**Hospital-bed linear actuator with hand release**

**Who needs it, and why**
- Bed makers, to raise the backrest or leg section of a hospital bed.
- Nursing staff must also be able to lay a raised section flat at once, by hand, with or without power.

**What it must do**
- Push 3,000 N and pull 2,000 N.
- Cover the full stroke within 25 s at full push.
- Hold 2,500 N anywhere in the stroke without power.
- Stop by itself at both ends, and always be able to back away.
- Wear must not let the section drop freely.

**Hand release**
- Works with one hand, at 60 N or less under full load.
- Stands 120 N of rough handling at its end.
- Lays a section that loads the unit with 1,500 N flat within 5 s.
- Never runs in faster than 120 mm/s.

**What it must fit**
- Pin centres 349 mm apart retracted and 499 mm extended, each within 3 mm.
- Parallel 10 mm pins, through bed lugs 8 mm thick and rounded to 12.5 mm radius.
- Room, leads aside: 115 mm along the pins, 180 mm across the unit.
- Mass 2.5 kg or less.

**Electrical**
- 24 V DC from the bed's control box, which reverses polarity and cuts off above 7 A.
- Supply through a 6.35 mm three-pole jack plug.
- End-of-travel signal through a six-way modular plug.

**Use and environment**
- At most 2 min of running in any 30 min.
- IP54; wards are wiped down wet.

**Volume**
- 20,000 a year.

**Open**
- Processes and suppliers.

# The design

## What the loads ask for

I size for 3,430 N of push and 2,500 N of pull, to leave margin over the brief. Four cases matter: lifting, holding unpowered, running in on release, and landing on the inner stop with the load still on.

The 349 mm between pins is the tightest limit. Travel takes 152 mm: 150 mm between switches and 1 mm of coasting at each end. That leaves 197 mm for everything else.

## Fitting motor, release and stroke between the pins

| Choice | Taken | Alternative, and why it loses |
|---|---|---|
| Motor | Crosswise, on a worm below the screw: 160 mm across, 102 mm high | In line: the 80 mm motor replaces a 12 mm wheel, so 417 mm between pins before any gearbox. Upright: about 170 mm high |
| Screw | Tr12, three starts, 9 mm lead, 15.3° | Single start, 3 mm lead: 5.2°, against a greased friction angle of 4.7°, so it may not run back |
| Release | Dog clutch between wheel and screw | Split nut: the hand control would have to follow it over 152 mm. One-face friction clutch of 12 mm radius: 6.6 N·m / (0.012 m × 0.1) = 5,500 N of spring |
| Holding | Wrap spring on a 7.5° worm | 5° worm: friction of 0.08 gives 4.9°, so it isn't sure to lock either, and it wastes more torque |

From the rear pin forwards, the length is spent so: 59 mm to the wheel's centre, 97 mm to the drive nut's shoulder, 12 mm of nut nose, 152 mm of travel, 0.5 mm to the outer stop, 8 mm of screw tip and 20.5 mm to the front pin.

## Lifting at 24 V

- **Screw torque:** 3,430 N × 9 mm / 2π = 4.9 N·m without losses. At friction 0.08 the screw is about 75% efficient, so the wheel gives 6.6 N·m.
- **Motor torque:** 6.6 / 40 / 0.60 = 0.27 N·m. Drag from brake, damper and bearings brings it to an estimated 0.32 N·m. The motor gives 84 W at 2,000 rpm, or 0.40 N·m.
- **Speed:** about 2,280 rpm at that torque, so 2,280 / 40 × 9 / 60 = 8.6 mm/s.
- **Buckling:** the screw's 8.5 mm root over 184 mm, from extended nut to front journal, carries π² × 206,000 × 256 / 184² = 15 kN.

Push runs from front clevis through rod, nut, screw and four-point contact bearing into the rear clevis. The shells carry none. Pull goes from the bearing into a 2 mm plate, then through the chassis rim and four screws to the rear clevis.

## Holding, and letting go

Neither screw nor worm is sure to lock. Two turns of 1 mm wire grip a 13 mm drum on the worm. They tighten when the load turns it back and loosen on lifting. I estimate that 3,430 N returns at most 0.05 N·m, and that the brake slips at 0.05 to 0.25 N·m. The margin is smallest at friction 0.06.

The brake is on the motor side of the clutch, so releasing the clutch frees the screw. The lever turns 25°. An eccentric finger takes up 0.6 mm, then pushes the clutch 3.8 mm against about 55 N of spring. The dogs are 2 mm high and part by 1.8 mm, less under load.

A damper on the screw sets the fall. At friction 0.08, 3,430 N turns the screw back with 3.35 N·m. A damper of 0.05 N·m·s balances that at 67 rad/s, or 96 mm/s. Under 1,500 N it is 42 mm/s.

## Ends of travel and worn threads

A cam on the nut trips a microswitch at each end. The switches are rated for 1 A, so relays must break the motor's 5 A, or up to 6.3 A with the added friction brake, and let the other polarity pass; that circuit is still to be designed. Hard stops lie beyond the run-out, by 1.5 mm inwards and 0.5 mm outwards, where 1.5 mm would let a release under pull reach 502.5 mm, 0.5 mm outside the brief. Outwards the nut meets a guide on the screw's own tip, so a stalled motor doesn't load the front cap. Inwards a rubber ring meets the cap 1 mm before the nut meets the chassis.

A steel safety nut behind the acetal nut runs free until about 0.7 mm has worn away, then takes the push.

## Materials and processes at 20,000 a year

| Pieces | Material | Process, and what it asks |
|---|---|---|
| Outer tube | Aluminium 6063-T6 | Extruded, sawn, anodised; 2 mm wall, board slots in the section |
| Rod | Stainless 304 | Turned from tube, polished, staked to the nut |
| Clevises | Aluminium A380 | Die-cast, machined, painted; 1.5° draft in the forks |
| Chassis, lever | PA6-GF30 | Moulded; draft along each slide |
| Shells, collar | PC-ABS V0 | Moulded; 2.2 mm walls |
| Front cap | Acetal | Moulded; 0.5 mm bead strips off the core |
| Drive nut | Acetal | Moulded, threads cut |
| Worm wheel | Acetal | Moulded round the brass sleeve, hobbed |
| Drive sleeve | Brass C360 | Turned from hexagon bar |
| Lead screw, worm | Steel C45 | Turned, threads cut, polished; worm hardened and ground |
| Clutch parts, cam axle, safety nut | Sintered steel | Pressed in one direction; clutch parts hardened |
| Tip guide | Sintered bronze | Pressed, tapped |
| Bearing plate | Steel C45 | Stamped, hardened, zinc-plated |
| Bearing bushes | Free-cutting steel | Turned |
| Clevis pin, lever screw | Steel C10C | Cold-headed |
| Springs | Spring steel; stainless 301 for the lever's | Wound from wire |
| Boards | FR4 | Etched, soldered |

Bought: motor, damper, four-point contact bearing, worm bush, thrust washer, switches, seals, fasteners, and both leads with their plugs.

## Spindle first, shells last

1. Build the spindle in the open: clutch plate and pin, sliding clutch, spring, wheel, damper, bearing plate, bearing, lock nut.
2. Press the worm bush into the chassis and slide the spindle in.
3. Lay in the wrap spring. Press the worm on the motor shaft, with the shaft's tail on an anvil, and screw the motor on.
4. Fit the rear clevis on its dowels, then its seal and the cam axle.
5. Run on both nuts, lock on the tip guide, then screw on and stake the rod.
6. Slide on the tube with its limit board, then the cap with its seal. Stake both ends.
7. Lock in the front clevis, with a jig holding the pin holes parallel.
8. Solder and fit the relay board. Slide on front shell and collar, and fit pin and clip.
9. Lay in the leads, weld on the rear shell, and fit return spring, lever and screw.

## Check against the brief

| Target | Verdict |
|---|---|
| Push 3,000 N | Motor: to be tested with the added friction brake; by sum 0.32 of 0.40 N·m at 3,430 N without it, and at most 0.40 with it. Strength of the whole path: to be tested. Bearing: met by sum, since on the four-point contact QJ203 this thrust counts as 0.58 × 3,430 = 2,000 N of static load, against a rating of about 11,000 N; on the cheaper 6203 of the same size catalogues advise only about 2,400 N of pure thrust |
| Pull 2,000 N | Bearing plate: about 610 MPa at 2,500 N, against about 1,050 MPa yield, without the notch stress at its two 3.3 mm peg holes, which has to be worked out. Whole path: to be tested. Motor torque: to be tested, since in pulling it must slip the wrap spring as well as the added friction brake |
| Stroke in 25 s | Met by sum: 18 s, or at most about 20 s with the added friction brake |
| Hold 2,500 N | Push: to be tested; at friction 0.06, an estimated 0.035 N·m meets a brake of 0.05. Pull: not met. The brake doesn't grip against a pull, which can then run the rod out: the motor shaft's tail, where the heat stays off the worm, also needs a friction brake for those 0.035 N·m, with a drag within the motor's spare 0.08 N·m. Its lining, spring and cooling have to be worked out, since 0.08 N·m at 2,000 rpm makes 17 W |
| Stops, and backs away | Not met yet: switches and hard stops are provided, but the relays and their circuit have to be worked out; coasting to be tested |
| No free drop from wear | Nut thread: covered in push, not met in pull; the safety nut must also be tied to the drive nut, whose body still holds the rod when its thread has gone, so that it catches a pull, and that joint has to be worked out. A stripped wheel leaves the damper working |
| Release at 60 N | To be tested; estimate 50 N. One hand: met, by a single lever turned 25° |
| 120 N handling | To be tested, both sideways against the stop rib and lifting |
| Flat in 5 s at 1,500 N | Met by sum: 3.6 s at friction 0.08; damper to be tested |
| 120 mm/s at most | Not met yet, since no damper rated for a full-load release is confirmed; with one, 107 mm/s by sum at friction 0.06, to be tested |
| Pin centres | Met under power, if coasting keeps to 1 mm: 349 and 501 mm. A release under push ends at 347.5 mm and one under pull at 501.5 mm, both within the 3 mm as drawn. The latter leaves 0.5 mm for tolerances from pin to pin, which have to be added up, and the new damper must fit the present 9 mm of length |
| Pins and lugs | Met: 10.2 mm holes, slots 8.2 mm at the floor |
| Room | Met: 102 mm and 160 mm; the added friction brake may take up to 19 mm more across the unit |
| 2.5 kg | 2.0 kg as drawn; whether friction brake, new damper, relays and the safety nut's tie keep within the other 0.5 kg has to be worked out |
| Supply and signal | Plugs provided; about 5 A at full load, or at most about 5 × 0.40 / 0.32 = 6.3 A with the added friction brake, under the 7 A cut-off; running and starting current to be tested. At standstill the motor makes 0.40 × 3,400 / 1,400 = 0.97 N·m and draws about 15 A: the bed maker must say how long the box allows that, or a soft start be added |
| Running time | Motor is rated for 10% duty; worm heating to be tested |
| IP54, wet wiping | To be tested, also with the wards' disinfectants, which can crack stressed PC-ABS; the bed maker must name them |

**Weak spots, accepted where I ask for no change**
- The damper turns at 640 rpm on a full-load release, faster and harder than such dampers are usually rated for. If it fails, the section falls with the patient: one of the same 0.05 N·m·s, but rated for 3.8 N·m at 720 rpm, must replace it. Its supplier must confirm it, and it may need a larger diameter. The model below doesn't yet have that damper, the friction brake, the safety nut's tie or the relays; all four must be in it before I release it for tooling.
- With the grease gone, at friction 0.15, lifting needs about 0.50 N·m, besides the drag of the added friction brake, and the control box cuts off. A release under 1,500 N then takes about 6 s, over the 5 s target. An endurance run must show how many strokes the grease lasts, and the unit be exchanged before that.
- Two minutes at full load may heat the worm by an estimated 55 to 100 K. From 25 °C that is up to 125 °C, and acetal bears about 100 °C for long: unless a test stays below that, the wheel needs another material.
- The rod's end bears on 41 mm² of the acetal nut: 84 MPa if the M18 thread took no share. Acetal yields at about 65 MPa, so the thread must help; alone it would shear at about 3,430 / 360 = 10 MPa. Creep is to be tested.
- Fork slots widen to 8.9 mm at the pin, so lugs have some side play.
- Sealant alone holds the collar.
- Landing on the inner stop, or letting go of the lever in mid-run, comes at up to 107 mm/s: the shock on nut, chassis, dogs and wheel has to be worked out before tooling.
- The welded unit can't be opened for repair, and is exchanged whole.

design.py (build123d, millimetres) builds the pieces and their assembly, and ends with product, the parts list, where each made piece names the folder of its shop programs. Its other words: bodies: what moves as one, the first standing still; joins: how the copies of a body hold; joints: a tree, each at 0 in the pose drawn; holds_by: the pair that keeps a setting, or hand, or load; stops: copies that meet at the end of a range; couples: gears, screws, belts and cables; followers: pushed along until they touch; springs: their two ends; cables: drawn only; order: each copy with the way it comes from, and how far; show: about six seconds of the product at work; stands: false if it is held, hung or bolted down; mounted: what a wall, door or bench holds; bends: pressed aside as the other moves; part_of: the larger machine; carries: the load of its use; yearly: how many are made in a year; spec: the ratings, loads, sizes and flows of such a product. Part 1 of 2:

FILE: design.py
"""Hospital-bed linear actuator, 24 V, 3,430 N, with a quick release."""
from functools import cache
from math import acos, cos, degrees, hypot, pi, radians, sin, tan

from build123d import *


# Stations along the screw: x = 0 is the seam of the shells and the plane of the motor's axis.
AXIS_H, STROKE, COAST, OVERRUN, OUT_OVERRUN = 60, 150, 1, 1.5, 0.5  # the rod coasts past each switch; the hard stops lie further still
TRAVEL = STROKE + 2 * COAST
REAR_PIN_X, CLOSED_L = 59, 349
FRONT_PIN_X = REAR_PIN_X - CLOSED_L
DRAFT, SLIGHT = 1, 0.6

# Outer tube, cap and collar
TUBE_X, TUBE_L, TUBE_W, TUBE_R, TUBE_WALL = -266, 202, 35, 6.5, 2
BORE_W, BORE_R = TUBE_W - 2 * TUBE_WALL, 4
FLUTES, FLUTE_PITCH, FLUTE_R, FLUTE_DEPTH = 6, 3.2, 0.45, 0.3  # on each side
STAKE_XS, STAKE_W, STAKE_L, STAKE_DEPTH = (-256, -84), 4.5, 7, 1.2
STAKE_TURNS = (0, 90, -90)  # top, near side and far side
CAP_T, NOSE_L, NOSE_D, CAP_SLEEVE_L, SPIGOT_BORE = 5, 5, 25, 14.5, 25
COLLAR_X, COLLAR_L, COLLAR_W, COLLAR_R = -79, 19, 53, 10
COLLAR_SLEEVE_W, COLLAR_SLEEVE_R = 40, 8  # the sleeve's end covers the mouth of the wires' duct
NECK_X = TUBE_X + TUBE_L

# Rod and clevises
ROD_X, ROD_D, ROD_BORE, ROD_THREAD, ROD_PITCH = -277, 20, 17, 18, 1
FORK_W, FORK_H, FORK_SLOT, PIN_HOLE, FORK_DRAFT = 21, 22, 8.2, 10.2, 1.5
FORK_DEPTH, FORK_FILLET = 13, 0.8  # from the pin's axis to the slot's floor, where it is FORK_SLOT wide: for a bed lug 8 thick and R12.5
FLANGE_FRONT, FLANGE_REAR, BUFFER_CORD = 7, 10.5, 3  # behind the front pin
CLEVIS_SHANK_L, CSK_D = 9.5, 12.4
PIN_D, PIN_L, PIN_HEAD_D, PIN_HEAD_H, PIN_HOLE_AT, CLIP_WIRE = 10, 28, 12.5, 2.5, 24, 1.6
SEAL_D, SEAL_W, SEAL_SEAT = 25, 2.5, -3.3
SEAL_BEAD = 0.5  # a bead behind the seal keeps it in as the rod runs back, and strips off the mould's core

# Lead screw Tr12 x 9 (P3, ISO 2904), lead angle 15.3 degrees, with its nuts and tip guide
# Screw, its ball bearing, gears, clutch, brake and release axle run in PTFE lithium grease NLGI 2 (friction about 0.08), the seals in silicone grease.
SCREW_D, SCREW_ROOT, NUT_MINOR, NUT_MAJOR, LEAD, STARTS, FLANK = 12, 8.5, 9.2, 12.5, 9, 3, 15
SCREW_ROOT_W, NUT_ROOT_W, SAFETY_ROOT_W = 1.05, 1.05, 1.4  # the safety nut runs free until the drive nut has worn
THREAD_END, JOURNAL_X, SHANK_D, RUN_FIT = -74, -65, 11, 0.05
TIP_L, TIP_RELIEF_D, TIP_RELIEF_W, GUIDE_T, GUIDE_AF = 8, 6.3, 2, 3, 11
TAIL_X, TAIL_D, TAIL_END, TAIL_THREAD_X, TAIL_PITCH = 16.5, 8, 42.5, 31, 1.25  # tail and tip are M8
FLATS_AF, FLATS_CUTTER = 9, 8
NUT_X, NUT_NOSE, NUT_FLANGE, NUT_BOSS, NUT_BOSS_D, NUT_RELIEF_D, NUT_RELIEF_W = -97, 12, 7, 6, 17, 16.6, 2
SAFETY_L, SAFETY_GAP, SAFETY_DOG_W, SAFETY_DOG_H = 8, 0.5, 5, 3
STOP_RIBS, STOP_RIB_W = (27, 63, 117, 153, 207, 243), 2  # in nut and chassis; they meet end to end at the inner stop
SAFETY_X = NUT_X + NUT_FLANGE + NUT_BOSS + SAFETY_GAP
THREAD_X = NUT_X - NUT_NOSE - TRAVEL - OUT_OVERRUN
SPIGOT_X = NUT_X + NUT_FLANGE + OVERRUN
ROD_L = NUT_X - ROD_X

# Worm gear and motor: 3,430 N takes 0.32 N m and 5 A
MODULE, TEETH, HELIX, WHEEL_W, CENTRES = 1.25, 40, 7.5, 12, 30
TOOTH_EXTRA = 0.3  # the acetal teeth are thickened and the steel thread thinned, so that they bear a stall
WHEEL_D = MODULE * TEETH / cos(radians(HELIX))
WORM_D, WORM_L, WORM_LEAD = 9.6, 22, pi * WHEEL_D / TEETH
WORM_OD, WORM_ROOT, WORM_ROOT_W = WORM_D + 2 * MODULE, WORM_D - 2.5 * MODULE, 1.1 + TOOTH_EXTRA
MOTOR_Y, MOTOR_D, MOTOR_L, MOTOR_PCD, MOTOR_PILOT, MOTOR_SHAFT, MOTOR_FLANGE_T = 35.5, 52, 80, 42, 20, 8, 5
WORM_BUSH_Y, WORM_BUSH_D, WORM_BUSH_L, WORM_JOURNAL = -22, 12, 8, 6
DRUM_D, DRUM_Y, DRUM_END, SHAFT_SEAT_L = 13, 16, MOTOR_Y - 2.2, 12

# Holding brake on the worm: 3,430 N returns at most 0.05 N m there
WRAP_Y, WRAP_WIRE, WRAP_TURNS, WRAP_PITCH, WRAP_LEG, WRAP_BEND, WRAP_TANG = MOTOR_Y - 5, 1, 2, 1.05, 11.5, 2, 2
WRAP_GRIP = 0.42  # so much smaller than the drum when free: it slips at 0.05 to 0.25 N m on lowering (friction 0.06 to 0.15), and at 0.03 on lifting
WRAP_R = (DRUM_D + WRAP_WIRE) / 2 - 0.04

# Clutch, damper and thrust bearing
CLUTCH_X, PLATE_L, CLUTCH_D, DOGS, DOG_H, DOG_W, CROSS_PIN_D, CROSS_PIN_AT = -45, 12, 24, 3, 2, 8, 4, 4.5
CLUTCH_HUB_L, CLUTCH_FLANGE_D, CLUTCH_FLANGE_T, DOG_PLAY = 3.9, 33, 3.3, 0.5
CLUTCH_TAIL_D, CLUTCH_TAIL_L = 25, 18  # a long guide, so that the finger can't cock the clutch
HEX, KEY_D, KEY_W, WHEEL_HUB_D, WHEEL_WEB = 17, 16, 4, 24, 3
SLEEVE_PLAY = 0.8  # end play, so that the screw's thrust never passes through sleeve and damper
SHANK_X, SLEEVE_X = CLUTCH_X - PLATE_L, CLUTCH_X + SLEEVE_PLAY
SLEEVE_L = WHEEL_W / 2 - SLEEVE_X
SPRING_X = CLUTCH_X + CLUTCH_HUB_L + CLUTCH_FLANGE_T
SPRING_D, SPRING_WIRE, SPRING_L, SPRING_FREE = 30, 2, -WHEEL_WEB / 2 - SPRING_X, 66  # 55 N as fitted
THRUST_T, DAMPER_D, ROTOR_D, DAMPER_PEG_D, DAMPER_PEGS = 1.5, 47, 17, 3, [(0, -21.5), (0, 21.5)]  # released, the rod runs in at 96 mm/s under 3,430 N and 42 under 1,500
DAMPER_X = WHEEL_W / 2 + THRUST_T
BEARING_D, BEARING_BORE, BEARING_W = 40, 17, 12  # QJ203; its inner ring comes in two halves, one for each bush
BUSH_D, BUSH_FLANGE_D, BUSH_FLANGE_T, BUSH_L = BEARING_BORE + 0.01, 22, 2, 5.8
BEARING_X = TAIL_X + BUSH_FLANGE_T
RETAINER_T, RETAINER_HOLE, RETAINER_LUG_R, MOUNT_T, MOUNT_NECK_D, MOUNT_SEAT_X = 2, 35, 4.6, 5, 28, 38
REAR_CORD, GLAND_D, GLAND_L, GLAND_WALL = 3, 32.6, 5.2, 1.4  # the rear seal is squeezed radially by 22%, however far the shell sinks in its weld

# Chassis
NECK_R, CASE_R, CASE_BORE, CASE_WALL, CASE_X = 22.5, 29.2, 54.2, 3, -11.5
CASE_END = BEARING_X - RETAINER_T
LUG_R, LUG_PILOT, LUG_DEPTH, DOWEL_D, DOWEL_L = 4.2, 3.4, 13, 3, 10
LUGS = [(way * y, z) for y, z in ((21, 23), (24.5, -19)) for way in (-1, 1)]
DOWELS = [(way * 19.5, -24) for way in (-1, 1)]  # they set the rear clevis, and so the worm gear's centres
DOWEL_HOLE, DOWEL_FLOAT = DOWEL_D + 0.1, 0.3  # the far dowel stands in a slot, and floats so far each way along the line of the two
DUCT_AT, DUCT_W, DUCT_H, MOUTH_AT, MOUTH_L = 21.8, 7.4, 4.4, 15, 8  # a closed duct for the wires, on the neck's far lower diagonal
WIRE_HOLE_X, WIRE_HOLE_Y, WIRE_HOLE_Z, WIRE_HOLE_D = -29, 16, -15.4, 7

# Release: heights are above the screw's axis
PIVOT_X, BOSS_D, BOSS_TOP, SWING = -42, 33, 29.8, 25
AXLE_D, AXLE_Z, FINGER_R, FINGER_D, FINGER_Z, KEY_AF, KEY_DEPTH = 25.8, 18, 10.2, 5, 10.4, 15, 4  # the finger idles 0.6 clear, and parts the dogs by 1.8
AXLE_GROOVE_Z, AXLE_GROOVE_D, AXLE_GROOVE_W, AXLE_RIM_D, AXLE_RIM_Z = 25, 23.5, 2, 28, 28.3
RETURN_WIRE, RETURN_R, RETURN_TURNS, RETURN_PITCH, RETURN_LEGS, RETURN_FREE = 2, 11.6, 1.5, 2.05, (38, 25), 20  # 0.4 N m at rest, 0.9 at full swing
LEVER_R, LEVER_Z, LEVER_TOP, PANEL_R, PANEL_TOP, PANEL_L, LEVER_WALL = 17.5, 33.3, 40, 13, 41.5, 70, 2.4
PANEL_SLOPE, PANEL_SEAM, SEAM_DEPTH = 35, 61, 0.2
GRIPS, GRIP_PITCH, GRIP_W, GRIP_DEPTH = 6, 5.6, 1.8, 1.2
HEAD_D, HEAD_H, LEVER_SCREW_D, LEVER_SCREW_L, SOCKET_R, SOCKET_DEPTH = 14.5, 3.5, 8, 20, 5, 2.2

# Shells: heights are above the screw's axis
SHELL_FRONT, SHELL_REAR, SHELL_WALL, SHELL_W, LIP_L = -38, 44, 2.2, 64.6, 2.5
REBATE, LIP_PLAY, RIDGE_W, RIDGE_H = 1.05, 0.2, 0.6, 0.4  # the rear shell stands on the energy director, and sinks by its height in the weld
RIM_TOP, RIM_Y, RIM_IN, DECK, CREASE_Y, CREASE_Z, BELLY_Z = 39.5, -24.5, -18.3, 33, -27.5, -48, -10
SHOULDER_R, HEEL_R, FAR_R, EDGE_R = 14, 10, 6, 1.2
POD_W, POD_TOP, POD_END, POD_R, POD_GROOVES = 69, 8, 128, 17, (80, 85, 90)
RELIEF_Z, RELIEF_D, GROMMET_Z, GROMMET_D = 24.5, 8, 14, 7

# Limit board in the tube's far lower corner
BOARD_L, BOARD_W, BOARD_T, BOARD_Y, BOARD_Z = 201.4, 12, 0.8, 2.2, -14
BOARD_X = TUBE_X + 0.3
SWITCH_L, SWITCH_W, SWITCH_H, SWITCH_Y, SWITCH_PINS = 13.3, 5.3, 6.5, 10.7, 5.08
BUTTON_H, BUTTON_PRESS = 2, 1.3  # it trips at 0.6, so the cam may stray 0.7 either way
SWITCH_TOP = BOARD_Z + BOARD_T + SWITCH_H
CAM_Z, RAMP, RAMP_H = SWITCH_TOP + BUTTON_H - BUTTON_PRESS, 3, 1.9
SWITCH_XS = (NUT_X + RAMP - TRAVEL, NUT_X + NUT_FLANGE - RAMP)
SIGNAL_DRILL, POWER_DRILL, PIN_DRILL = 0.8, 1.4, 1.2
LIMIT_PADS = [(-80 + 3 * k, 9.7) for k in range(4)]  # at inner end, common, coil, at outer end

# Relay board behind the worm housing; its pads are measured from its near lower corner
RELAY_BOARD_Y, RELAY_BOARD_Z, RELAY_BOARD_L, RELAY_BOARD_W, RELAY_BOARD_T, RELAY_BOARD_R = -16, -51.5, 41, 22, 1.6, 1
RELAY_SCREWS, RELAY_SCREW_D, RELAY_SCREW_L = [(4, 18), (37, 18)], 2.9, 6.5
SUPPLY_PADS, MOTOR_PADS = ([(9.5, v), (4, v)] for v in (3, 12))
LOOP_PADS, SIGNAL_PADS = [(31, v) for v in (6.5, 3.5, 12.5, 9.5)], [(39, v) for v in (6.5, 3.5, 9.5)]

# Cable
CABLE_D, COIL_R, COIL_PITCH = 5, 5.8, 6.8
JACK_D, JACK_L, PLUG_D, PLUG_L, PLUG_RINGS = 6.35, 30.5, 14.4, 20, (8.5, 13)  # 6.35 mm three-pole jack, IEC 60603-11; tip and sleeve carry the motor


def spun(*corners, axis=Axis.X):
    """A round body from the (station, diameter) corners of its section."""
    with BuildPart() as body:
        with BuildSketch(Plane(origin=axis.position, x_dir=axis.direction, z_dir=Plane(axis).x_dir)):
            Polygon(*[(s, d / 2) for s, d in corners], align=None)
        revolve(axis=axis)
    return body.part


def drawn(sketch, start, end, angle=0.0, plane=Plane.YZ):
    """A sketch extruded between two offsets of the plane, narrowing toward the end by the draft angle."""
    way = plane.z_dir * (end - start)
    body = Solid.extrude(plane.offset(start) * sketch.face(), way)
    sides = [f for f in body.faces() if abs(f.normal_at().dot(plane.z_dir)) < 0.5]
    return body.draft(sides, Plane(plane.offset(start).origin, z_dir=way), angle) if angle else body


def square(width, radius):
    with BuildSketch() as outline:
        RectangleRounded(width, width, radius)
    return outline.sketch


def grooves(root, crest, root_w, flank, lead, starts, first, last):
    """The turns of a right-hand thread groove along x; one crosses the top at x = 0."""
    rim = crest + (0.4 if crest > root else -0.4)
    rim_w = root_w + abs(rim - root) * tan(radians(flank))
    with BuildPart() as turn:
        with BuildSketch(Plane.XZ):
            Polygon((root / 2, -root_w / 2), (rim / 2, -rim_w / 2), (rim / 2, rim_w / 2), (root / 2, root_w / 2), align=None)
        sweep(path=Edge.make_helix(lead, lead, root / 2), is_frenet=True)
    pitch = lead / starts
    return [Pos(k * pitch, 0, 0) * Rot(180, 0, 0) * Rot(0, 90, 0) * turn.part for k in range(int(first // pitch) - starts, int(last // pitch) + 2)]


def stake(inward):
    """The room that a lanced bridge sweeps below a face of the tube."""
    with BuildSketch() as bridge:
        with BuildLine():
            ThreePointArc((-STAKE_L / 2, inward), (0, inward - STAKE_DEPTH), (STAKE_L / 2, inward))
            Polyline((STAKE_L / 2, inward), (STAKE_L / 2, inward + 0.5), (-STAKE_L / 2, inward + 0.5), (-STAKE_L / 2, inward))
        make_face()
    return drawn(bridge.sketch, -STAKE_W / 2, STAKE_W / 2)


def tube_section():
    with BuildSketch() as section:
        RectangleRounded(TUBE_W, TUBE_W, TUBE_R)
        RectangleRounded(BORE_W, BORE_W, BORE_R, mode=Mode.SUBTRACT)
        with PolarLocations(TUBE_W / 2 + FLUTE_R - FLUTE_DEPTH, 4), GridLocations(0, FLUTE_PITCH, 1, FLUTES):
            Circle(FLUTE_R, mode=Mode.SUBTRACT)
        with Locations((BOARD_Y - 1.4, BOARD_Z + BOARD_T + 1.4)):  # slot for the board
            Rectangle(2.4, 4.4, align=(Align.MIN, Align.MAX))
        with Locations((BOARD_Y + BOARD_W - 0.7, BOARD_Z + BOARD_T + 1.4)):
            Rectangle(2.4, 3.6, align=(Align.MIN, Align.MAX))
        with Locations((BOARD_Y + BOARD_W / 2, BOARD_Z + BOARD_T / 2 + 0.1)):
            Rectangle(BOARD_W + 0.4, BOARD_T + 0.3, mode=Mode.SUBTRACT)
        with Locations((BOARD_Y + BOARD_W / 2, -BORE_W / 2 - 0.6)):  # room under the board's leads
            RectangleRounded(BOARD_W - 3.4, 2, 0.6, align=(Align.CENTER, Align.MIN), mode=Mode.SUBTRACT)
    return section.sketch


def make_outer_tube():
    places = [Pos(x - TUBE_X, 0, 0) * Rot(turn, 0, 0) for x in STAKE_XS for turn in STAKE_TURNS]
    with BuildPart() as tube:
        add(drawn(tube_section(), 0, TUBE_L))
        add([place * stake(BORE_W / 2) for place in places])
        add([place * stake(TUBE_W / 2) for place in places], mode=Mode.SUBTRACT)
    return tube.part


def stake_windows(x):
    """Three windows in a spigot, which take the tube's bridges."""
    window = Solid.make_box(STAKE_W + 0.1, STAKE_L, 6, Plane((-STAKE_W / 2 - 0.05, -STAKE_L / 2, SPIGOT_BORE / 2 - 0.4)))
    return [Pos(x, 0, 0) * Rot(turn, 0, 0) * window for turn in STAKE_TURNS]


def spigot(root, tip):
    """The square sleeve that enters the tube, open at the board's corner."""
    with BuildSketch() as corner:
        with Locations((BOARD_Y - 2.2, SWITCH_TOP + 0.9)):
            Rectangle(20, 20, align=(Align.MIN, Align.MAX))
    with BuildPart() as sleeve:
        add(drawn(square(BORE_W - 0.1, BORE_R), root, tip, SLIGHT))
        add(drawn(corner.sketch, tip, root, SLIGHT), mode=Mode.SUBTRACT)
    return sleeve.part


def make_front_cap():
    """Origin on the face that bears on the tube."""
    front, heel, bead = -CAP_T - NOSE_L, SEAL_SEAT + SEAL_W, SEAL_D - 2 * SEAL_BEAD
    with BuildPart() as cap:
        add(drawn(square(TUBE_W, TUBE_R), 0, -CAP_T, 2))
        fillet(cap.faces().sort_by(Axis.X)[0].edges(), 1.5)
        add(spun((front, 0), (front, NOSE_D - 1.2), (front + 0.5, NOSE_D - 0.2), (-CAP_T, NOSE_D), (-CAP_T, 0)))
        add(spigot(0, CAP_SLEEVE_L))
        add(drawn(square(SPIGOT_BORE + 0.6, 3), CAP_SLEEVE_L, SEAL_SEAT + SEAL_W, SLIGHT), mode=Mode.SUBTRACT)
        add(stake_windows(STAKE_XS[0] - TUBE_X), mode=Mode.SUBTRACT)
        with Locations(Plane.YZ.offset(SEAL_SEAT + SEAL_W)):  # seat of the rod seal
            CounterBoreHole(ROD_D / 2 + 0.1, SEAL_D / 2, SEAL_W)
        add(spun((heel, SEAL_D), (heel + SEAL_BEAD, bead), (0, bead + 0.3), (0, SEAL_D + 2), (heel, SEAL_D + 2.2)))  # bead
    return cap.part


def make_collar():
    """Origin on its front face; it slides over the tube, and its sleeve bears on the chassis."""
    seat = NECK_X - COLLAR_X
    with BuildPart() as collar:
        add(drawn(square(COLLAR_W, COLLAR_R), COLLAR_L, 0, DRAFT))
        fillet(collar.faces().sort_by(Axis.X)[0].edges(), 2)
        add(drawn(square(COLLAR_W - 2 * SHELL_WALL, COLLAR_R - SHELL_WALL), COLLAR_L, SHELL_WALL, DRAFT), mode=Mode.SUBTRACT)
        add(drawn(square(COLLAR_SLEEVE_W, COLLAR_SLEEVE_R), SHELL_WALL, seat, SLIGHT))
        add(drawn(square(TUBE_W + 0.6, TUBE_R + 0.3), 0, seat, SLIGHT), mode=Mode.SUBTRACT)
    return collar.part


ROD_TAPPED = (CLEVIS_SHANK_L + 2, NUT_NOSE + 2)


def make_rod(staked=True):
    """Its rear rim is staked at three places into the nut's thread relief, so that it can't unscrew."""
    front, rear, dent = ROD_TAPPED[0], ROD_L - ROD_TAPPED[1], (ROD_THREAD - NUT_RELIEF_D) / 2
    with BuildPart() as rod:
        add(spun((0, ROD_THREAD), (0, ROD_D - 0.6), (0.3, ROD_D), (ROD_L - 0.3, ROD_D), (ROD_L, ROD_D - 0.6), (ROD_L, ROD_THREAD),
                 (rear, ROD_THREAD), (rear, ROD_BORE), (front, ROD_BORE), (front, ROD_THREAD)))
        if staked:
            for d, depth, mode in ((ROD_THREAD, 0.5, Mode.ADD), (ROD_D, 1, Mode.SUBTRACT)):
                with BuildSketch(Plane.YZ.offset(ROD_L)), PolarLocations(d / 2 - dent, 3, 90):
                    Trapezoid(5, dent + depth, 45, rotation=90, align=(Align.CENTER, Align.MAX))
                extrude(amount=-NUT_RELIEF_W, mode=mode)
    return rod.part

def fork(root, tip, edge):
    """The body of a fork about an upright pin at the origin, from x = root to its round tip."""
    way, slope = (1 if tip > root else -1), tan(radians(FORK_DRAFT))
    with BuildPart() as prongs:
        with BuildSketch():
            with Locations(((root + tip) / 2, 0)):
                Trapezoid(FORK_W - 2 * root * way * slope, abs(tip - root), 90 - FORK_DRAFT, rotation=-90 * way)
            fillet(vertices().group_by(Axis.X)[-1 if way > 0 else 0], FORK_W / 2 - 1)
        extrude(amount=FORK_H, both=True)
        with BuildSketch(Plane.XZ):
            Polygon(*[(x, s * (FORK_H / 2 - x * way * slope)) for x, s in ((2 * root, 1), (2 * tip, 1), (2 * tip, -1), (2 * root, -1))], align=None)
        extrude(amount=FORK_W, both=True, mode=Mode.INTERSECT)
        fillet([e for e in prongs.edges() if abs(e.center().Z) > 1 and abs(e.center().X - root) > 1], edge)
    return prongs.part


def fork_slot(hollow):
    """The room for the bed's lug, open toward +x; a hollow floor is round about the pin."""
    with BuildPart() as slot:
        with BuildSketch():
            RectangleRounded(2 * FORK_DEPTH + 10, 2 * FORK_DEPTH, FORK_DEPTH - 0.01 if hollow else 1)
        extrude(amount=FORK_H, both=True)
        with BuildSketch(Plane.XZ):
            Polygon(*[(x, s * (FORK_SLOT / 2 + (x + FORK_DEPTH + 5) * tan(radians(FORK_DRAFT)))) for x, s in ((-20, 1), (20, 1), (20, -1), (-20, -1))], align=None)
        extrude(amount=FORK_W, both=True, mode=Mode.INTERSECT)
        fillet([e for e in slot.edges() if abs(e.center().Z) > 1], FORK_FILLET)
    return Pos(5, 0, 0) * slot.part

def make_front_clevis(drilled=True):
    """Origin on the pin's axis; the shank is hollow for the tip guide."""
    shoulder = ROD_X - FRONT_PIN_X
    end, floor = shoulder + CLEVIS_SHANK_L, THREAD_X - TIP_L - OVERRUN - 0.5 - FRONT_PIN_X
    with BuildPart() as clevis:
        add(fork(FLANGE_REAR - 1, -11.5, 7))
        add(spun((FLANGE_FRONT, 0), (FLANGE_FRONT, NOSE_D - 0.8), (FLANGE_FRONT + 0.5, NOSE_D + 0.2), (FLANGE_REAR, NOSE_D + 0.4), (FLANGE_REAR, ROD_D), (shoulder, ROD_D - 0.2), (shoulder, ROD_THREAD - 1.6),
                 (shoulder + 2, ROD_THREAD - 1.6), (shoulder + 2, ROD_THREAD), (end - 0.8, ROD_THREAD), (end, ROD_THREAD - 1.6), (end, 13.9), (floor, 13.3), (floor, 0)))
        add(Rot(0, 0, 180) * fork_slot(True), mode=Mode.SUBTRACT)
        if drilled:
            Hole(PIN_HOLE / 2)
    return clevis.part


def mount_outline(dowels=True, lug_r=LUG_R):
    """The flange of gear case, bearing plate and rear clevis."""
    r = CASE_R - 0.2
    with BuildSketch() as outline:
        Circle(r)
        with Locations(*LUGS):
            Circle(lug_r)
        if dowels:
            for lug, dowel in zip(LUGS[2:], DOWELS):
                SlotArc(Edge.make_line(lug, dowel), 2 * DOWEL_D + 0.6)
        fillet([v for v in outline.vertices() if abs(hypot(v.X, v.Y) - r) < 0.01 and abs(v.Y) > 1], 2)
        Rectangle(3 * r, 2 * r - 0.6, mode=Mode.INTERSECT)
    return outline.sketch


def make_rear_clevis(drilled=True):
    """Origin on the face that bears on the bearing plate."""
    pin, seat, neck_end = REAR_PIN_X - BEARING_X, MOUNT_SEAT_X - BEARING_X, SHELL_REAR + 0.3 - BEARING_X
    with BuildPart() as clevis:
        add(drawn(mount_outline(), 0, MOUNT_T, 2))
        add(spun((MOUNT_T, 0), (MOUNT_T, 47.6), (BEARING_W + 2, 47), (seat - 2, 38), (seat - 2, GLAND_D - 0.4), (seat, GLAND_D - 0.6),
                 (seat, MOUNT_NECK_D), (neck_end, MOUNT_NECK_D - 0.2), (neck_end, 0)))
        add(Pos(pin, 0, 0) * fork(neck_end - pin, 12.5, 5))
        add(Pos(pin, 0, 0) * fork_slot(False), mode=Mode.SUBTRACT)
        add(spun((0, 0), (0, BEARING_D), (BEARING_W, BEARING_D), (BEARING_W, RETAINER_HOLE), (BEARING_W + 1, RETAINER_HOLE - 0.5), (seat - 1, 17.4),
                 (neck_end - 0.7, 16.8), (neck_end - 0.7, 0)), mode=Mode.SUBTRACT)
        add([Pos(0, y, z) * drawn(disc(2.4), MOUNT_T, 0, 2) for y, z in LUGS], mode=Mode.SUBTRACT)
        if drilled:
            with Locations(Pos(pin, 0, FORK_H / 2), Pos(pin, 0, -FORK_H / 2) * Rot(180, 0, 0)):
                CounterSinkHole(PIN_HOLE / 2, CSK_D / 2, FORK_H / 2, 90)
            with Locations(Plane.YZ), Locations(*DOWELS):
                Hole(DOWEL_D / 2 - 0.01, MOUNT_T)
    return clevis.part


PIN_SECTION = ((-PIN_L, 0), (-PIN_L, PIN_D - 2), (1 - PIN_L, PIN_D), (0, PIN_D), (0, PIN_HEAD_D), (PIN_HEAD_H - 0.6, PIN_HEAD_D), (PIN_HEAD_H, PIN_HEAD_D - 1.2), (PIN_HEAD_H, 0))


def make_clevis_pin():
    """Origin under the head."""
    with BuildPart() as pin:
        add(spun(*PIN_SECTION, axis=Axis.Z))
        with Locations(Plane.XZ * Pos(0, -PIN_HOLE_AT)):
            Hole(1)
    return pin.part


def make_lead_screw():
    end, journal, shank, flats, tail, last = (x - THREAD_X for x in (THREAD_END, JOURNAL_X, SHANK_X, DAMPER_X, TAIL_X, TAIL_END))
    relief, small = SCREW_ROOT - 0.2, TAIL_D - 0.03
    with BuildPart() as screw:
        add(spun((-TIP_L, 0), (-TIP_L, small - 1.6), (0.8 - TIP_L, small), (-TIP_RELIEF_W, small), (-TIP_RELIEF_W, TIP_RELIEF_D), (0, TIP_RELIEF_D), (0, SCREW_D), (end, SCREW_D), (end, 0)))
        add(grooves(SCREW_ROOT, SCREW_D, SCREW_ROOT_W, FLANK, LEAD, STARTS, 0, end), mode=Mode.SUBTRACT)
        add(spun((end, 0), (end, relief), (journal, relief), (journal, SCREW_D), (shank, SCREW_D), (shank, SHANK_D - RUN_FIT), (tail, SHANK_D - RUN_FIT), (tail, small),
                 (last - 1, small), (last, TAIL_D - 2), (last, 0)))
        with Locations((shank + CROSS_PIN_AT, 0, 0)):
            Hole(CROSS_PIN_D / 2)
        with BuildSketch(), Locations(((flats + tail) / 2, 0)), GridLocations(0, FLATS_AF + FLATS_CUTTER, 1, 2):  # flats that drive the damper
            SlotCenterToCenter(tail - flats, FLATS_CUTTER)
        extrude(amount=SHANK_D, both=True, mode=Mode.SUBTRACT)
    return screw.part


def nut_phase(x):
    """Where a groove crosses the top of a nut whose origin is at x."""
    return (THREAD_X + LEAD / STARTS / 2 - x) % (LEAD / STARTS)


def nut_grooves(x, root_w, first, last):
    return [Pos(nut_phase(x), 0, 0) * turn for turn in grooves(NUT_MAJOR, NUT_MINOR, root_w, FLANK, LEAD, STARTS, first - LEAD / STARTS, last)]


def stop_ribs(inner):
    with BuildSketch() as ribs:
        with Locations(*[Rot(0, 0, turn) * Pos(inner, 0) for turn in STOP_RIBS]):
            Rectangle(10, STOP_RIB_W, align=(Align.MIN, Align.CENTER))
    return ribs.sketch


def nut_outline(inset):
    """The nut's flange, which runs in the tube and is cut away over the board."""
    with BuildSketch() as outline:
        add(square(BORE_W - 0.5 - 2 * inset, BORE_R - inset))
        with Locations((BOARD_Y - 1.8 - inset, CAM_Z + 1.2 * inset)):
            Rectangle(20, 20, align=(Align.MIN, Align.MAX), mode=Mode.SUBTRACT)
    return outline.sketch


def nut_body():
    """The drive nut as moulded; origin on the shoulder that pushes the rod."""
    half, end = NUT_FLANGE / 2, NUT_FLANGE + NUT_BOSS
    with BuildSketch() as notches:  # for the safety nut's dogs
        Rectangle(ROD_D + 2, SAFETY_DOG_W + 0.25)
    with BuildPart() as nut:
        for x, way, hub in ((0, 1, ROD_D - 0.6), (NUT_FLANGE, -1, NUT_BOSS_D + 0.1)):
            with BuildSketch(mode=Mode.PRIVATE) as outline:
                add(nut_outline(0))
                Circle(hub / 2)
            add(drawn(outline.sketch, half, x, SLIGHT))
            with BuildSketch(Plane.XZ.offset(1.6 - SWITCH_Y)):  # ramp of the switch cam
                Polygon((x, CAM_Z - 0.1), (x + way * RAMP, CAM_Z - 0.1), (x, CAM_Z + RAMP_H), align=None)
            extrude(amount=10, dir=(0, 1, 0), mode=Mode.SUBTRACT)
            with BuildSketch(mode=Mode.PRIVATE) as pocket:
                add(nut_outline(2.2))
                Circle(hub / 2, mode=Mode.SUBTRACT)
                add(stop_ribs(NUT_MAJOR / 2), mode=Mode.SUBTRACT)
            add([drawn(face, x, half - way * 1.4, DRAFT) for face in pocket.faces()], mode=Mode.SUBTRACT)
        add(spun((-NUT_NOSE, 0), (-NUT_NOSE, ROD_THREAD - 1.6), (0.8 - NUT_NOSE, ROD_THREAD), (0, ROD_THREAD), (0, NUT_BOSS_D), (NUT_FLANGE, NUT_BOSS_D), (end, NUT_BOSS_D - 0.25), (end, 0)))
        add(drawn(notches.sketch, end, end - SAFETY_DOG_H, DRAFT), mode=Mode.SUBTRACT)
        with Locations(Plane.YZ):
            Hole(NUT_MINOR / 2)
    return nut.part


def make_drive_nut():
    with BuildPart() as nut:
        add(nut_body())
        add(spun((-NUT_RELIEF_W, NUT_RELIEF_D), (0, NUT_RELIEF_D), (0, ROD_D), (-NUT_RELIEF_W, ROD_D)), mode=Mode.SUBTRACT)
        add(nut_grooves(NUT_X, NUT_ROOT_W, -NUT_NOSE, NUT_FLANGE + NUT_BOSS), mode=Mode.SUBTRACT)
    return nut.part


def safety_dogs():
    with BuildSketch() as outline:
        Rectangle(ROD_D, SAFETY_DOG_W)
        Circle(ROD_THREAD / 2, mode=Mode.INTERSECT)
        Circle(NUT_MAJOR / 2 + 0.3, mode=Mode.SUBTRACT)
    return outline.sketch


def make_safety_nut(threaded=True):
    """Keyed behind the drive nut, whose load it takes if that strips; origin at the root of its dogs."""
    with BuildPart() as nut:
        add(spun((0, NUT_MINOR), (0, ROD_THREAD), (SAFETY_L, ROD_THREAD), (SAFETY_L, NUT_MINOR)))
        add([drawn(dog, 0, -SAFETY_DOG_H) for dog in safety_dogs().faces()])
        if threaded:
            add(nut_grooves(SAFETY_X, SAFETY_ROOT_W, 0, SAFETY_L), mode=Mode.SUBTRACT)
    return nut.part


def guide_outline():
    """Three notches let the air in the rod pass."""
    with BuildSketch() as outline:
        Circle(ROD_BORE / 2 - 0.15)
        with PolarLocations(ROD_BORE / 2, 3, 90):
            Circle(1.2, mode=Mode.SUBTRACT)
    return outline.sketch


def make_tip_guide(tapped=True):
    """Screwed on the screw's tip: it runs in the rod, and is the outer stop of the drive nut; origin on its rear face."""
    with BuildPart() as guide:
        add(drawn(guide_outline(), 0, -GUIDE_T))
        add(drawn(hexagon(GUIDE_AF), -GUIDE_T, -TIP_L))
        with Locations(Plane.YZ):
            Hole(TAIL_D / 2 if tapped else 3.4)
    return guide.part


def make_worm():
    """Origin in the middle of its thread; the end that takes the motor's shaft is the brake drum."""
    half, journal, relief, seat = WORM_L / 2, WORM_JOURNAL - 0.03, WORM_ROOT - 0.2, DRUM_END - SHAFT_SEAT_L - 1
    with BuildPart() as worm:
        add(spun((WORM_BUSH_Y, 0), (WORM_BUSH_Y, journal - 0.8), (WORM_BUSH_Y + 0.4, journal), (-half, journal), (-half, WORM_OD), (half, WORM_OD), (half, 0)))
        add(grooves(WORM_ROOT, WORM_OD, WORM_ROOT_W, 20, WORM_LEAD, 1, -half, half), mode=Mode.SUBTRACT)
        add(spun((half, 0), (half, relief), (DRUM_Y, relief), (DRUM_Y, DRUM_D - 0.8), (DRUM_Y + 1.5, DRUM_D), (DRUM_END, DRUM_D), (DRUM_END, MOTOR_SHAFT),
                 (seat, MOTOR_SHAFT), (seat - MOTOR_SHAFT / 2 * tan(radians(20)), 0)))
    return worm.part


def hexagon(across, turn=0):
    with BuildSketch() as outline:
        RegularPolygon(across / 2, 6, major_radius=False, rotation=turn)
    return outline.sketch


def make_drive_sleeve():
    """The wheel's plain bearing on the released screw; origin at its front end, which is chamfered to find the clutch."""
    key = -SLEEVE_X - KEY_W / 2
    with BuildPart() as sleeve:
        add(drawn(hexagon(HEX), 0, SLEEVE_L))
        add(spun((0, SHANK_D), (0, HEX - 1), (3, HEX + 5), (key, HEX + 5), (key, KEY_D), (key + KEY_W, KEY_D), (key + KEY_W, HEX + 5), (SLEEVE_L, HEX + 5), (SLEEVE_L, SHANK_D)), mode=Mode.INTERSECT)
    return sleeve.part


def wheel_blank(outside):
    """Hub, web and rim, moulded round the drive sleeve."""
    half, web, rim = WHEEL_W / 2, WHEEL_WEB / 2, WHEEL_D - 2.5 * MODULE - 3.6
    with BuildPart() as blank:
        add(spun((-half, 0), (-half, WHEEL_HUB_D), (-web, WHEEL_HUB_D + 0.2), (-web, rim - 0.2), (-half, rim), (-half, outside), (0, outside + 0.14), (half, outside),
                 (half, rim), (web, rim - 0.2), (web, WHEEL_HUB_D + 0.2), (half, WHEEL_HUB_D), (half, 0)))
        add([drawn(hexagon(HEX), way * KEY_W / 2, way * half) for way in (-1, 1)], mode=Mode.SUBTRACT)
        with Locations(Plane.YZ):
            Hole(KEY_D / 2)
    return blank.part


def make_worm_wheel():
    pitch, tip, root = WHEEL_D / 2, WHEEL_D / 2 + MODULE, WHEEL_D / 2 - 1.25 * MODULE
    base = pitch * cos(radians(20))
    involute = lambda r: tan(acos(base / r)) - acos(base / r)
    half = lambda r: (pi * MODULE + 2 * TOOTH_EXTRA) / 4 / pitch + involute(pitch) - involute(max(r, base))
    with BuildSketch() as teeth:
        with BuildLine():
            for k in range(TEETH):
                at = lambda r, side, k=k: Vector(r, 0).rotate(Axis.Z, 360 * k / TEETH + side * degrees(half(r)))
                ThreePointArc(at(root, -1), at(pitch, -1), at(tip, -1))
                Line(at(tip, -1), at(tip, 1))
                ThreePointArc(at(tip, 1), at(pitch, 1), at(root, 1))
                Line(at(root, 1), at(root, -1, k + 1))
        make_face()
    twist = degrees(WHEEL_W / 2 * tan(radians(HELIX)) / pitch)
    with BuildPart() as wheel:
        loft([Pos(way * WHEEL_W / 2, 0, 0) * Rot(way * twist, 0, 0) * (Plane.YZ * teeth.face()) for way in (-1, 1)], ruled=True)
        add(wheel_blank(2 * tip + 1), mode=Mode.INTERSECT)
    return wheel.part


def dogs(play):
    """The three dogs, which stand on the flats of the hexagon."""
    with BuildSketch() as outline:
        with PolarLocations(HEX / 2 + 0.1 - play, DOGS, 90):
            Rectangle(6, DOG_W + 2 * play, align=(Align.MIN, Align.CENTER))
        Circle(CLUTCH_D / 2 + play, mode=Mode.INTERSECT)
    return outline.sketch


def make_sliding_clutch():
    """Origin at the root of the dogs."""
    seat = SPRING_X - CLUTCH_X
    end = seat + CLUTCH_TAIL_L
    with BuildPart() as clutch:
        add(spun((0, 0), (0, CLUTCH_D), (CLUTCH_HUB_L, CLUTCH_D), (CLUTCH_HUB_L, CLUTCH_FLANGE_D), (seat, CLUTCH_FLANGE_D), (seat, CLUTCH_TAIL_D), (end, CLUTCH_TAIL_D), (end, 0)))
        add([drawn(dog, 0, -DOG_H) for dog in dogs(0).faces()])
        add(drawn(hexagon(HEX + 0.2), 0, end), mode=Mode.SUBTRACT)
    return clutch.part


def make_clutch_plate(drilled=True):
    """Origin on the face with the pockets."""
    with BuildPart() as plate:
        add(spun((-PLATE_L, SHANK_D), (-PLATE_L, CLUTCH_D), (0, CLUTCH_D), (0, SHANK_D)))
        add([drawn(dog, 0, -DOG_H - 0.3) for dog in dogs(DOG_PLAY).faces()], mode=Mode.SUBTRACT)
        if drilled:
            with Locations((CROSS_PIN_AT - PLATE_L, 0, 0)):
                Hole(CROSS_PIN_D / 2)
    return plate.part


def make_clutch_spring():
    bore = SPRING_D - 2 * SPRING_WIRE
    return spun((0, bore), (0, SPRING_D), (SPRING_L, SPRING_D), (SPRING_L, bore), axis=Axis.Z)


def make_wrap_spring():
    """Left-hand coils along z, and a hooked leg that the load pulls straight."""
    with BuildPart() as spring:
        with BuildLine() as wire:
            coil = Helix(WRAP_PITCH, WRAP_TURNS * WRAP_PITCH, WRAP_R, lefthand=True)
            leg = Spline(coil @ 1, coil @ 1 - Vector(0, WRAP_LEG, 0), tangents=(coil % 1, (0, -1, 0)))
            hook = TangentArc(leg @ 1, leg @ 1 - Vector(WRAP_BEND, WRAP_BEND, 0), tangent=leg % 1)
            Line(hook @ 1, hook @ 1 - Vector(WRAP_TANG, 0, 0))
        with BuildSketch(Plane(coil @ 0, z_dir=coil % 0)):
            Circle(WRAP_WIRE / 2)
        sweep(path=wire.wire())
    return spring.part


def make_return_spring():
    """Round the lever's hub: the lower leg bears on the shell and the upper on the lever."""
    with BuildPart() as spring:
        with BuildLine() as wire:
            coil = Helix(RETURN_PITCH, RETURN_TURNS * RETURN_PITCH, RETURN_R)
            fixed = Spline(coil @ 0 - Vector(0, RETURN_LEGS[0], 0), coil @ 0, tangents=((0, 1, 0), coil % 0))
            Spline(coil @ 1, coil @ 1 - Vector(0, RETURN_LEGS[1], 0), tangents=(coil % 1, (0, -1, 0)))
        with BuildSketch(Plane(fixed @ 0, z_dir=fixed % 0)):
            Circle(RETURN_WIRE / 2)
        sweep(path=wire.wire())
    return spring.part


def make_bearing_bush():
    end, bore = BUSH_FLANGE_T + BUSH_L, TAIL_D
    return spun((0, bore), (0, BUSH_FLANGE_D), (BUSH_FLANGE_T, BUSH_FLANGE_D), (BUSH_FLANGE_T, BUSH_D), (end - 0.5, BUSH_D), (end, BEARING_BORE - 1), (end, bore))


PLATE_HOLES = ((RETAINER_HOLE, [(0, 0)]), (4.4, LUGS), (DAMPER_PEG_D + 0.3, DAMPER_PEGS))


def make_bearing_plate():
    with BuildPart() as plate:
        with BuildSketch():
            add(mount_outline(False, RETAINER_LUG_R))
            for d, places in PLATE_HOLES:
                with Locations(*places):
                    Circle(d / 2, mode=Mode.SUBTRACT)
        extrude(amount=RETAINER_T)
    return plate.part


def duct(wall, inner=DUCT_AT - DUCT_H / 2):
    """The wires' duct from that radius outward, with a wall round it."""
    outer = DUCT_AT + DUCT_H / 2
    with BuildSketch() as outline, PolarLocations((inner + outer) / 2, 1, -45):
        RectangleRounded(outer - inner + 2 * wall, DUCT_W + 2 * wall, 2 + wall)
    return outline.sketch


def neck_outline(r):
    with BuildSketch() as outline:
        Circle(r)
        add(duct(r - NECK_R + 2.7, MOUTH_AT))
    return outline.sketch


def disc(r):
    with BuildSketch() as outline:
        Circle(r)
    return outline.sketch


WORM_AXIS = Axis((0, 0, -CENTRES), (0, 1, 0))


def wire_hole():
    return Solid.make_cylinder(WIRE_HOLE_D / 2, 60, Plane((WIRE_HOLE_X, WIRE_HOLE_Y, WIRE_HOLE_Z), z_dir=(0, 1, 0)))


WRAP_AT = Pos(0, WRAP_Y, -CENTRES) * Rot(-90, 0, 0)


def hook_seat():
    """The slot in the motor flange that takes the wrap spring's leg."""
    half = WRAP_WIRE / 2
    with BuildSketch() as slot, Locations((WRAP_R - WRAP_BEND, -WRAP_LEG)):
        with Locations((WRAP_BEND + half + 0.3, -WRAP_BEND - half - 0.3)):
            Rectangle(WRAP_BEND + WRAP_TANG + 1.3, WRAP_LEG + 1, align=(Align.MAX, Align.MIN))
        with Locations((WRAP_BEND - half - 0.05, half + 0.05 - WRAP_BEND)):
            RectangleRounded(10, 15, WRAP_BEND - half - 0.05, align=(Align.MAX, Align.MIN), mode=Mode.SUBTRACT)
    return WRAP_AT * drawn(slot.sketch, MOTOR_Y - WRAP_Y, WRAP_TURNS * WRAP_PITCH - half - 0.1, plane=Plane.XY)

def chassis_rooms():
    """What the core, the motor-side slide and the top slide hollow out."""
    step, floor, duct_end = CASE_X + CASE_WALL, NECK_X + CASE_WALL, WIRE_HOLE_X + WIRE_HOLE_D
    with BuildPart() as case:
        add(drawn(disc(CASE_BORE / 2), CASE_END, step, SLIGHT))
        add(drawn(neck_outline(NECK_R - CASE_WALL), step, floor, SLIGHT))
        add([drawn(duct(2.3), floor, duct_end, SLIGHT), drawn(duct(1.6, MOUTH_AT), floor, NECK_X + MOUTH_L + 2, SLIGHT)], mode=Mode.SUBTRACT)
        add(drawn(disc(SCREW_D / 2 + 2.6), floor, SHANK_X - 1, DRAFT), mode=Mode.SUBTRACT)
        add(drawn(disc(SCREW_D / 2 + 0.1), SHANK_X, NECK_X))  # the screw's front bearing
    bush_end, seat = WORM_BUSH_Y + WORM_BUSH_L, WORM_BUSH_D - 0.05
    worm = spun((MOTOR_Y, 0), (MOTOR_Y, MOTOR_PILOT + 0.1), (MOTOR_Y - 3, MOTOR_PILOT), (MOTOR_Y - 3, DRUM_D + 4.2), (DRUM_Y, DRUM_D + 3.4), (bush_end + 1.5, WORM_OD + 2), (bush_end, seat), (WORM_BUSH_Y, seat),
                (WORM_BUSH_Y, 9), (WORM_BUSH_Y - 1.5, 8.8), (WORM_BUSH_Y - 1.5, 0), axis=WORM_AXIS) + hook_seat()
    bore, rim = AXLE_D + 0.2, AXLE_RIM_D + 0.3
    axle = Pos(PIVOT_X, 0, 0) * spun((0, 0), (0, bore), (AXLE_RIM_Z - 1.5, bore), (AXLE_RIM_Z, bore + 1), (AXLE_RIM_Z, rim), (BOSS_TOP, rim), (BOSS_TOP, 0), axis=Axis.Z)  # lead-in for the seal, seat for the rim
    return case.part, worm, axle


RELAY_BOSSES = [(RELAY_BOARD_Y + u, RELAY_BOARD_Z + v) for u, v in RELAY_SCREWS]


def make_chassis():
    """Origin at the centre of the worm wheel."""
    flange, slope = MOTOR_Y - MOTOR_FLANGE_T, tan(radians(SLIGHT))
    with BuildSketch() as rib, Locations((0, NECK_R + 1.5)):
        Rectangle(2.8, 5.4)
    with BuildSketch() as nut_room:
        add(square(SPIGOT_BORE + 0.6, 3))
        add(stop_ribs(ROD_THREAD / 2 + 0.7), mode=Mode.SUBTRACT)
    with BuildSketch() as dowel_slot:
        SlotCenterToCenter(2 * DOWEL_FLOAT, DOWEL_HOLE)
    with BuildPart() as motor_flange:
        with BuildSketch(Plane.XZ.offset(-MOTOR_Y)), Locations((0, -CENTRES)):
            Ellipse(MOTOR_PCD / 2 + 6.5, 17)
        extrude(amount=MOTOR_FLANGE_T + 1)
        with BuildSketch():
            Polygon(*[(x, flange + (abs(x) - MOTOR_PCD / 2) * slope) for x in (-30, 0, 30)], (30, 0), (-30, 0), align=None)
        extrude(amount=2 * CENTRES, both=True, mode=Mode.SUBTRACT)
    with BuildPart() as chassis:
        add(drawn(neck_outline(NECK_R), CASE_X, NECK_X, SLIGHT))
        add(spigot(NECK_X, SPIGOT_X))
        add(Pos(PIVOT_X, 0, 0) * spun((BOSS_TOP, 0), (BOSS_TOP, BOSS_D), (8, BOSS_D + 0.5), (8, 0), axis=Axis.Z))
        add(drawn(disc(CASE_R), 0, CASE_X, SLIGHT))  # gear case
        add(drawn(mount_outline(), 0, CASE_END, SLIGHT))
        for turn in (90, 180, -90):  # ribs, on whose ends the front shell bears
            add(Rot(turn, 0, 0) * drawn(rib.sketch, CASE_X, SHELL_FRONT + SHELL_WALL + 0.05, SLIGHT))
        add(spun((MOTOR_Y, 0), (MOTOR_Y, 23.4), (DRUM_Y, 22.6), (-13, 20), (-17, 18), (-24, 18), (-26, 14), (-26.5, 0), axis=WORM_AXIS))  # worm housing
        add([Pos(0, y, z) * drawn(disc(RELAY_SCREW_D + 0.3), 0, CASE_END, SLIGHT) for y, z in RELAY_BOSSES])
        add(motor_flange.part)
        add(list(chassis_rooms()), mode=Mode.SUBTRACT)
        add(drawn(nut_room.sketch, SPIGOT_X, NECK_X, SLIGHT), mode=Mode.SUBTRACT)
        add(stake_windows(STAKE_XS[1]), mode=Mode.SUBTRACT)
        add([drawn(duct(0, MOUTH_AT), NECK_X, NECK_X + MOUTH_L, SLIGHT), drawn(duct(0), NECK_X, WIRE_HOLE_X + WIRE_HOLE_D / 2 + 1, SLIGHT), wire_hole()], mode=Mode.SUBTRACT)
        with BuildSketch(Plane.XZ.offset(-MOTOR_Y)), Locations((0, -CENTRES)), GridLocations(MOTOR_PCD, 0, 2, 1):
            Circle(2.25)
        extrude(amount=MOTOR_FLANGE_T + 1, mode=Mode.SUBTRACT)
        for places, hole, depth in ((LUGS, disc(LUG_PILOT / 2), LUG_DEPTH), (DOWELS[:1], disc(DOWEL_HOLE / 2), 10.5), (DOWELS[1:], dowel_slot.sketch, 8), (RELAY_BOSSES, disc(1.2), RELAY_SCREW_L - 1)):
            add([Pos(0, y, z) * drawn(hole, CASE_END, CASE_END - depth, SLIGHT) for y, z in places], mode=Mode.SUBTRACT)
    return chassis.part


def make_cam_axle(machined=True):
    """Origin on its axis, level with the screw's."""
    with BuildPart() as axle:
        add(spun((AXLE_Z, 0), (AXLE_Z, AXLE_D), (AXLE_RIM_Z, AXLE_D), (AXLE_RIM_Z, AXLE_RIM_D), (BOSS_TOP, AXLE_RIM_D), (BOSS_TOP, 0), axis=Axis.Z))
        with BuildSketch(Plane.XY.offset(AXLE_Z)), PolarLocations(FINGER_R, 1, -90 - SWING / 2):
            Circle(FINGER_D / 2)
        extrude(amount=FINGER_Z - AXLE_Z)
        with BuildSketch(Plane.XY.offset(BOSS_TOP)):
            add(hexagon(KEY_AF + 0.15))
        extrude(amount=-KEY_DEPTH, mode=Mode.SUBTRACT)
        Hole(LEVER_SCREW_D / 2 if machined else 3.4)
        if machined:
            low, high = AXLE_GROOVE_Z - AXLE_GROOVE_W / 2, AXLE_GROOVE_Z + AXLE_GROOVE_W / 2
            add(spun((low, AXLE_GROOVE_D), (low, 30), (high, 30), (high, AXLE_GROOVE_D), axis=Axis.Z), mode=Mode.SUBTRACT)
    return axle.part


def lever_plan(r, length):
    """A round hub and two sides that widen toward the nose."""
    a = radians(DRAFT)
    side, end = (-r * sin(a), r * cos(a)), (length, r / cos(a) + length * tan(a))
    with BuildSketch() as plan:
        with BuildLine():
            ThreePointArc(side, (-r, 0), (side[0], -side[1]))
            Polyline((side[0], -side[1]), (end[0], -end[1]), end, side)
        make_face()
    return plan.sketch


def lever_nose(inset):
    """What lies inside the curve of the lever's nose."""
    x, z = SHELL_REAR - SHOULDER_R - PIVOT_X, RIM_TOP - SHOULDER_R
    with BuildPart() as inside:
        with BuildSketch(Plane.XZ), Locations((x, z)):
            Circle(LEVER_TOP + 0.1 - z - inset)
            Rectangle(120, 30, align=(Align.MAX, Align.MIN))
        extrude(amount=30, both=True)
    return inside.part


def make_lever():
    """Origin on the pivot, level with the screw's axis."""
    length, key_z = SHELL_REAR - PIVOT_X, BOSS_TOP - KEY_DEPTH
    with BuildPart() as hollow:
        add(drawn(lever_plan(LEVER_R - LEVER_WALL, length), LEVER_Z, LEVER_TOP - LEVER_WALL, DRAFT, Plane.XY))
        add(lever_nose(LEVER_WALL + 0.8), mode=Mode.INTERSECT)
        add(drawn(lever_plan(PANEL_R, PANEL_L - 5), LEVER_TOP - LEVER_WALL, PANEL_TOP - LEVER_WALL, 45, Plane.XY))
    with BuildPart() as grips:
        with Locations((length - 11.5, 0, LEVER_TOP)), GridLocations(0, GRIP_PITCH, 1, GRIPS):
            Box(14, GRIP_W, 16, align=(Align.MIN, Align.CENTER, Align.CENTER))
        add(lever_nose(GRIP_DEPTH), mode=Mode.SUBTRACT)
    with BuildSketch() as skirt:  # down to the boss, in front of the shell
        Circle(LEVER_R)
        Circle(LEVER_R - LEVER_WALL, mode=Mode.SUBTRACT)
        Polygon((0, 0), (0, 30), (40, 0), Vector(5, -30).rotate(Axis.Z, -SWING), align=None, mode=Mode.SUBTRACT)
    with BuildSketch() as rib, Locations((RETURN_LEGS[1] - 3, -RETURN_R - RETURN_WIRE / 2)):  # for the return spring's leg
        Rectangle(2, 3.5, align=(Align.CENTER, Align.MAX))
    with BuildPart() as lever:
        add(drawn(lever_plan(LEVER_R, length), LEVER_Z, LEVER_TOP, DRAFT, Plane.XY))
        fillet(lever.faces().sort_by(Axis.Z)[-1].edges().sort_by(Axis.X)[:-1], 1.2)
        add(lever_nose(0), mode=Mode.INTERSECT)
        add(drawn(lever_plan(PANEL_R, PANEL_L), LEVER_TOP, PANEL_TOP, PANEL_SLOPE, Plane.XY))
        with BuildSketch(Plane.XZ):  # the panel runs out in a ramp
            Polygon((PANEL_L - 5, PANEL_TOP), (PANEL_L, LEVER_TOP + 0.3), (PANEL_L, PANEL_TOP), align=None)
        extrude(amount=LEVER_R, both=True, mode=Mode.SUBTRACT)
        add([hollow.part, grips.part], mode=Mode.SUBTRACT)
        with BuildSketch(Plane.YZ.offset(PANEL_SEAM)), Locations((0, LEVER_TOP - SEAM_DEPTH)):  # a fine line across panel and borders
            Rectangle(3 * LEVER_R, 3, align=(Align.CENTER, Align.MIN))
            Trapezoid(2 * (PANEL_R + PANEL_SEAM * tan(radians(DRAFT)) - SEAM_DEPTH), PANEL_TOP - LEVER_TOP, 90 - PANEL_SLOPE, align=(Align.CENTER, Align.MIN), mode=Mode.SUBTRACT)
        extrude(amount=2 * SEAM_DEPTH, mode=Mode.SUBTRACT)
        add(drawn(rib.sketch, LEVER_TOP - 1, LEVER_Z + 2.5, DRAFT, Plane.XY))
        add(drawn(skirt.sketch, LEVER_Z, BOSS_TOP + 0.2, DRAFT, Plane.XY))
        add(spun((LEVER_TOP, 0), (LEVER_TOP, 19.6), (LEVER_Z + 0.5, 19.4), (LEVER_Z + 0.5, 0), axis=Axis.Z))  # hub and key
        add(drawn(hexagon(KEY_AF + 0.1), LEVER_Z + 0.5, key_z, SLIGHT, Plane.XY))
        seat = PANEL_TOP - HEAD_H
        add(spun((key_z, 0), (key_z, LEVER_SCREW_D + 0.7), (seat, LEVER_SCREW_D + 0.4), (seat, HEAD_D + 1), (PANEL_TOP, HEAD_D + 1.3), (PANEL_TOP, 0), axis=Axis.Z), mode=Mode.SUBTRACT)
    return lever.part


def socket_corners():
    return [((r := (SOCKET_R, SOCKET_R, 1.7)[k]) * cos(a := radians(120 * n + 50 + (-6, 6, 60)[k])), r * sin(a)) for n in range(3) for k in range(3)]
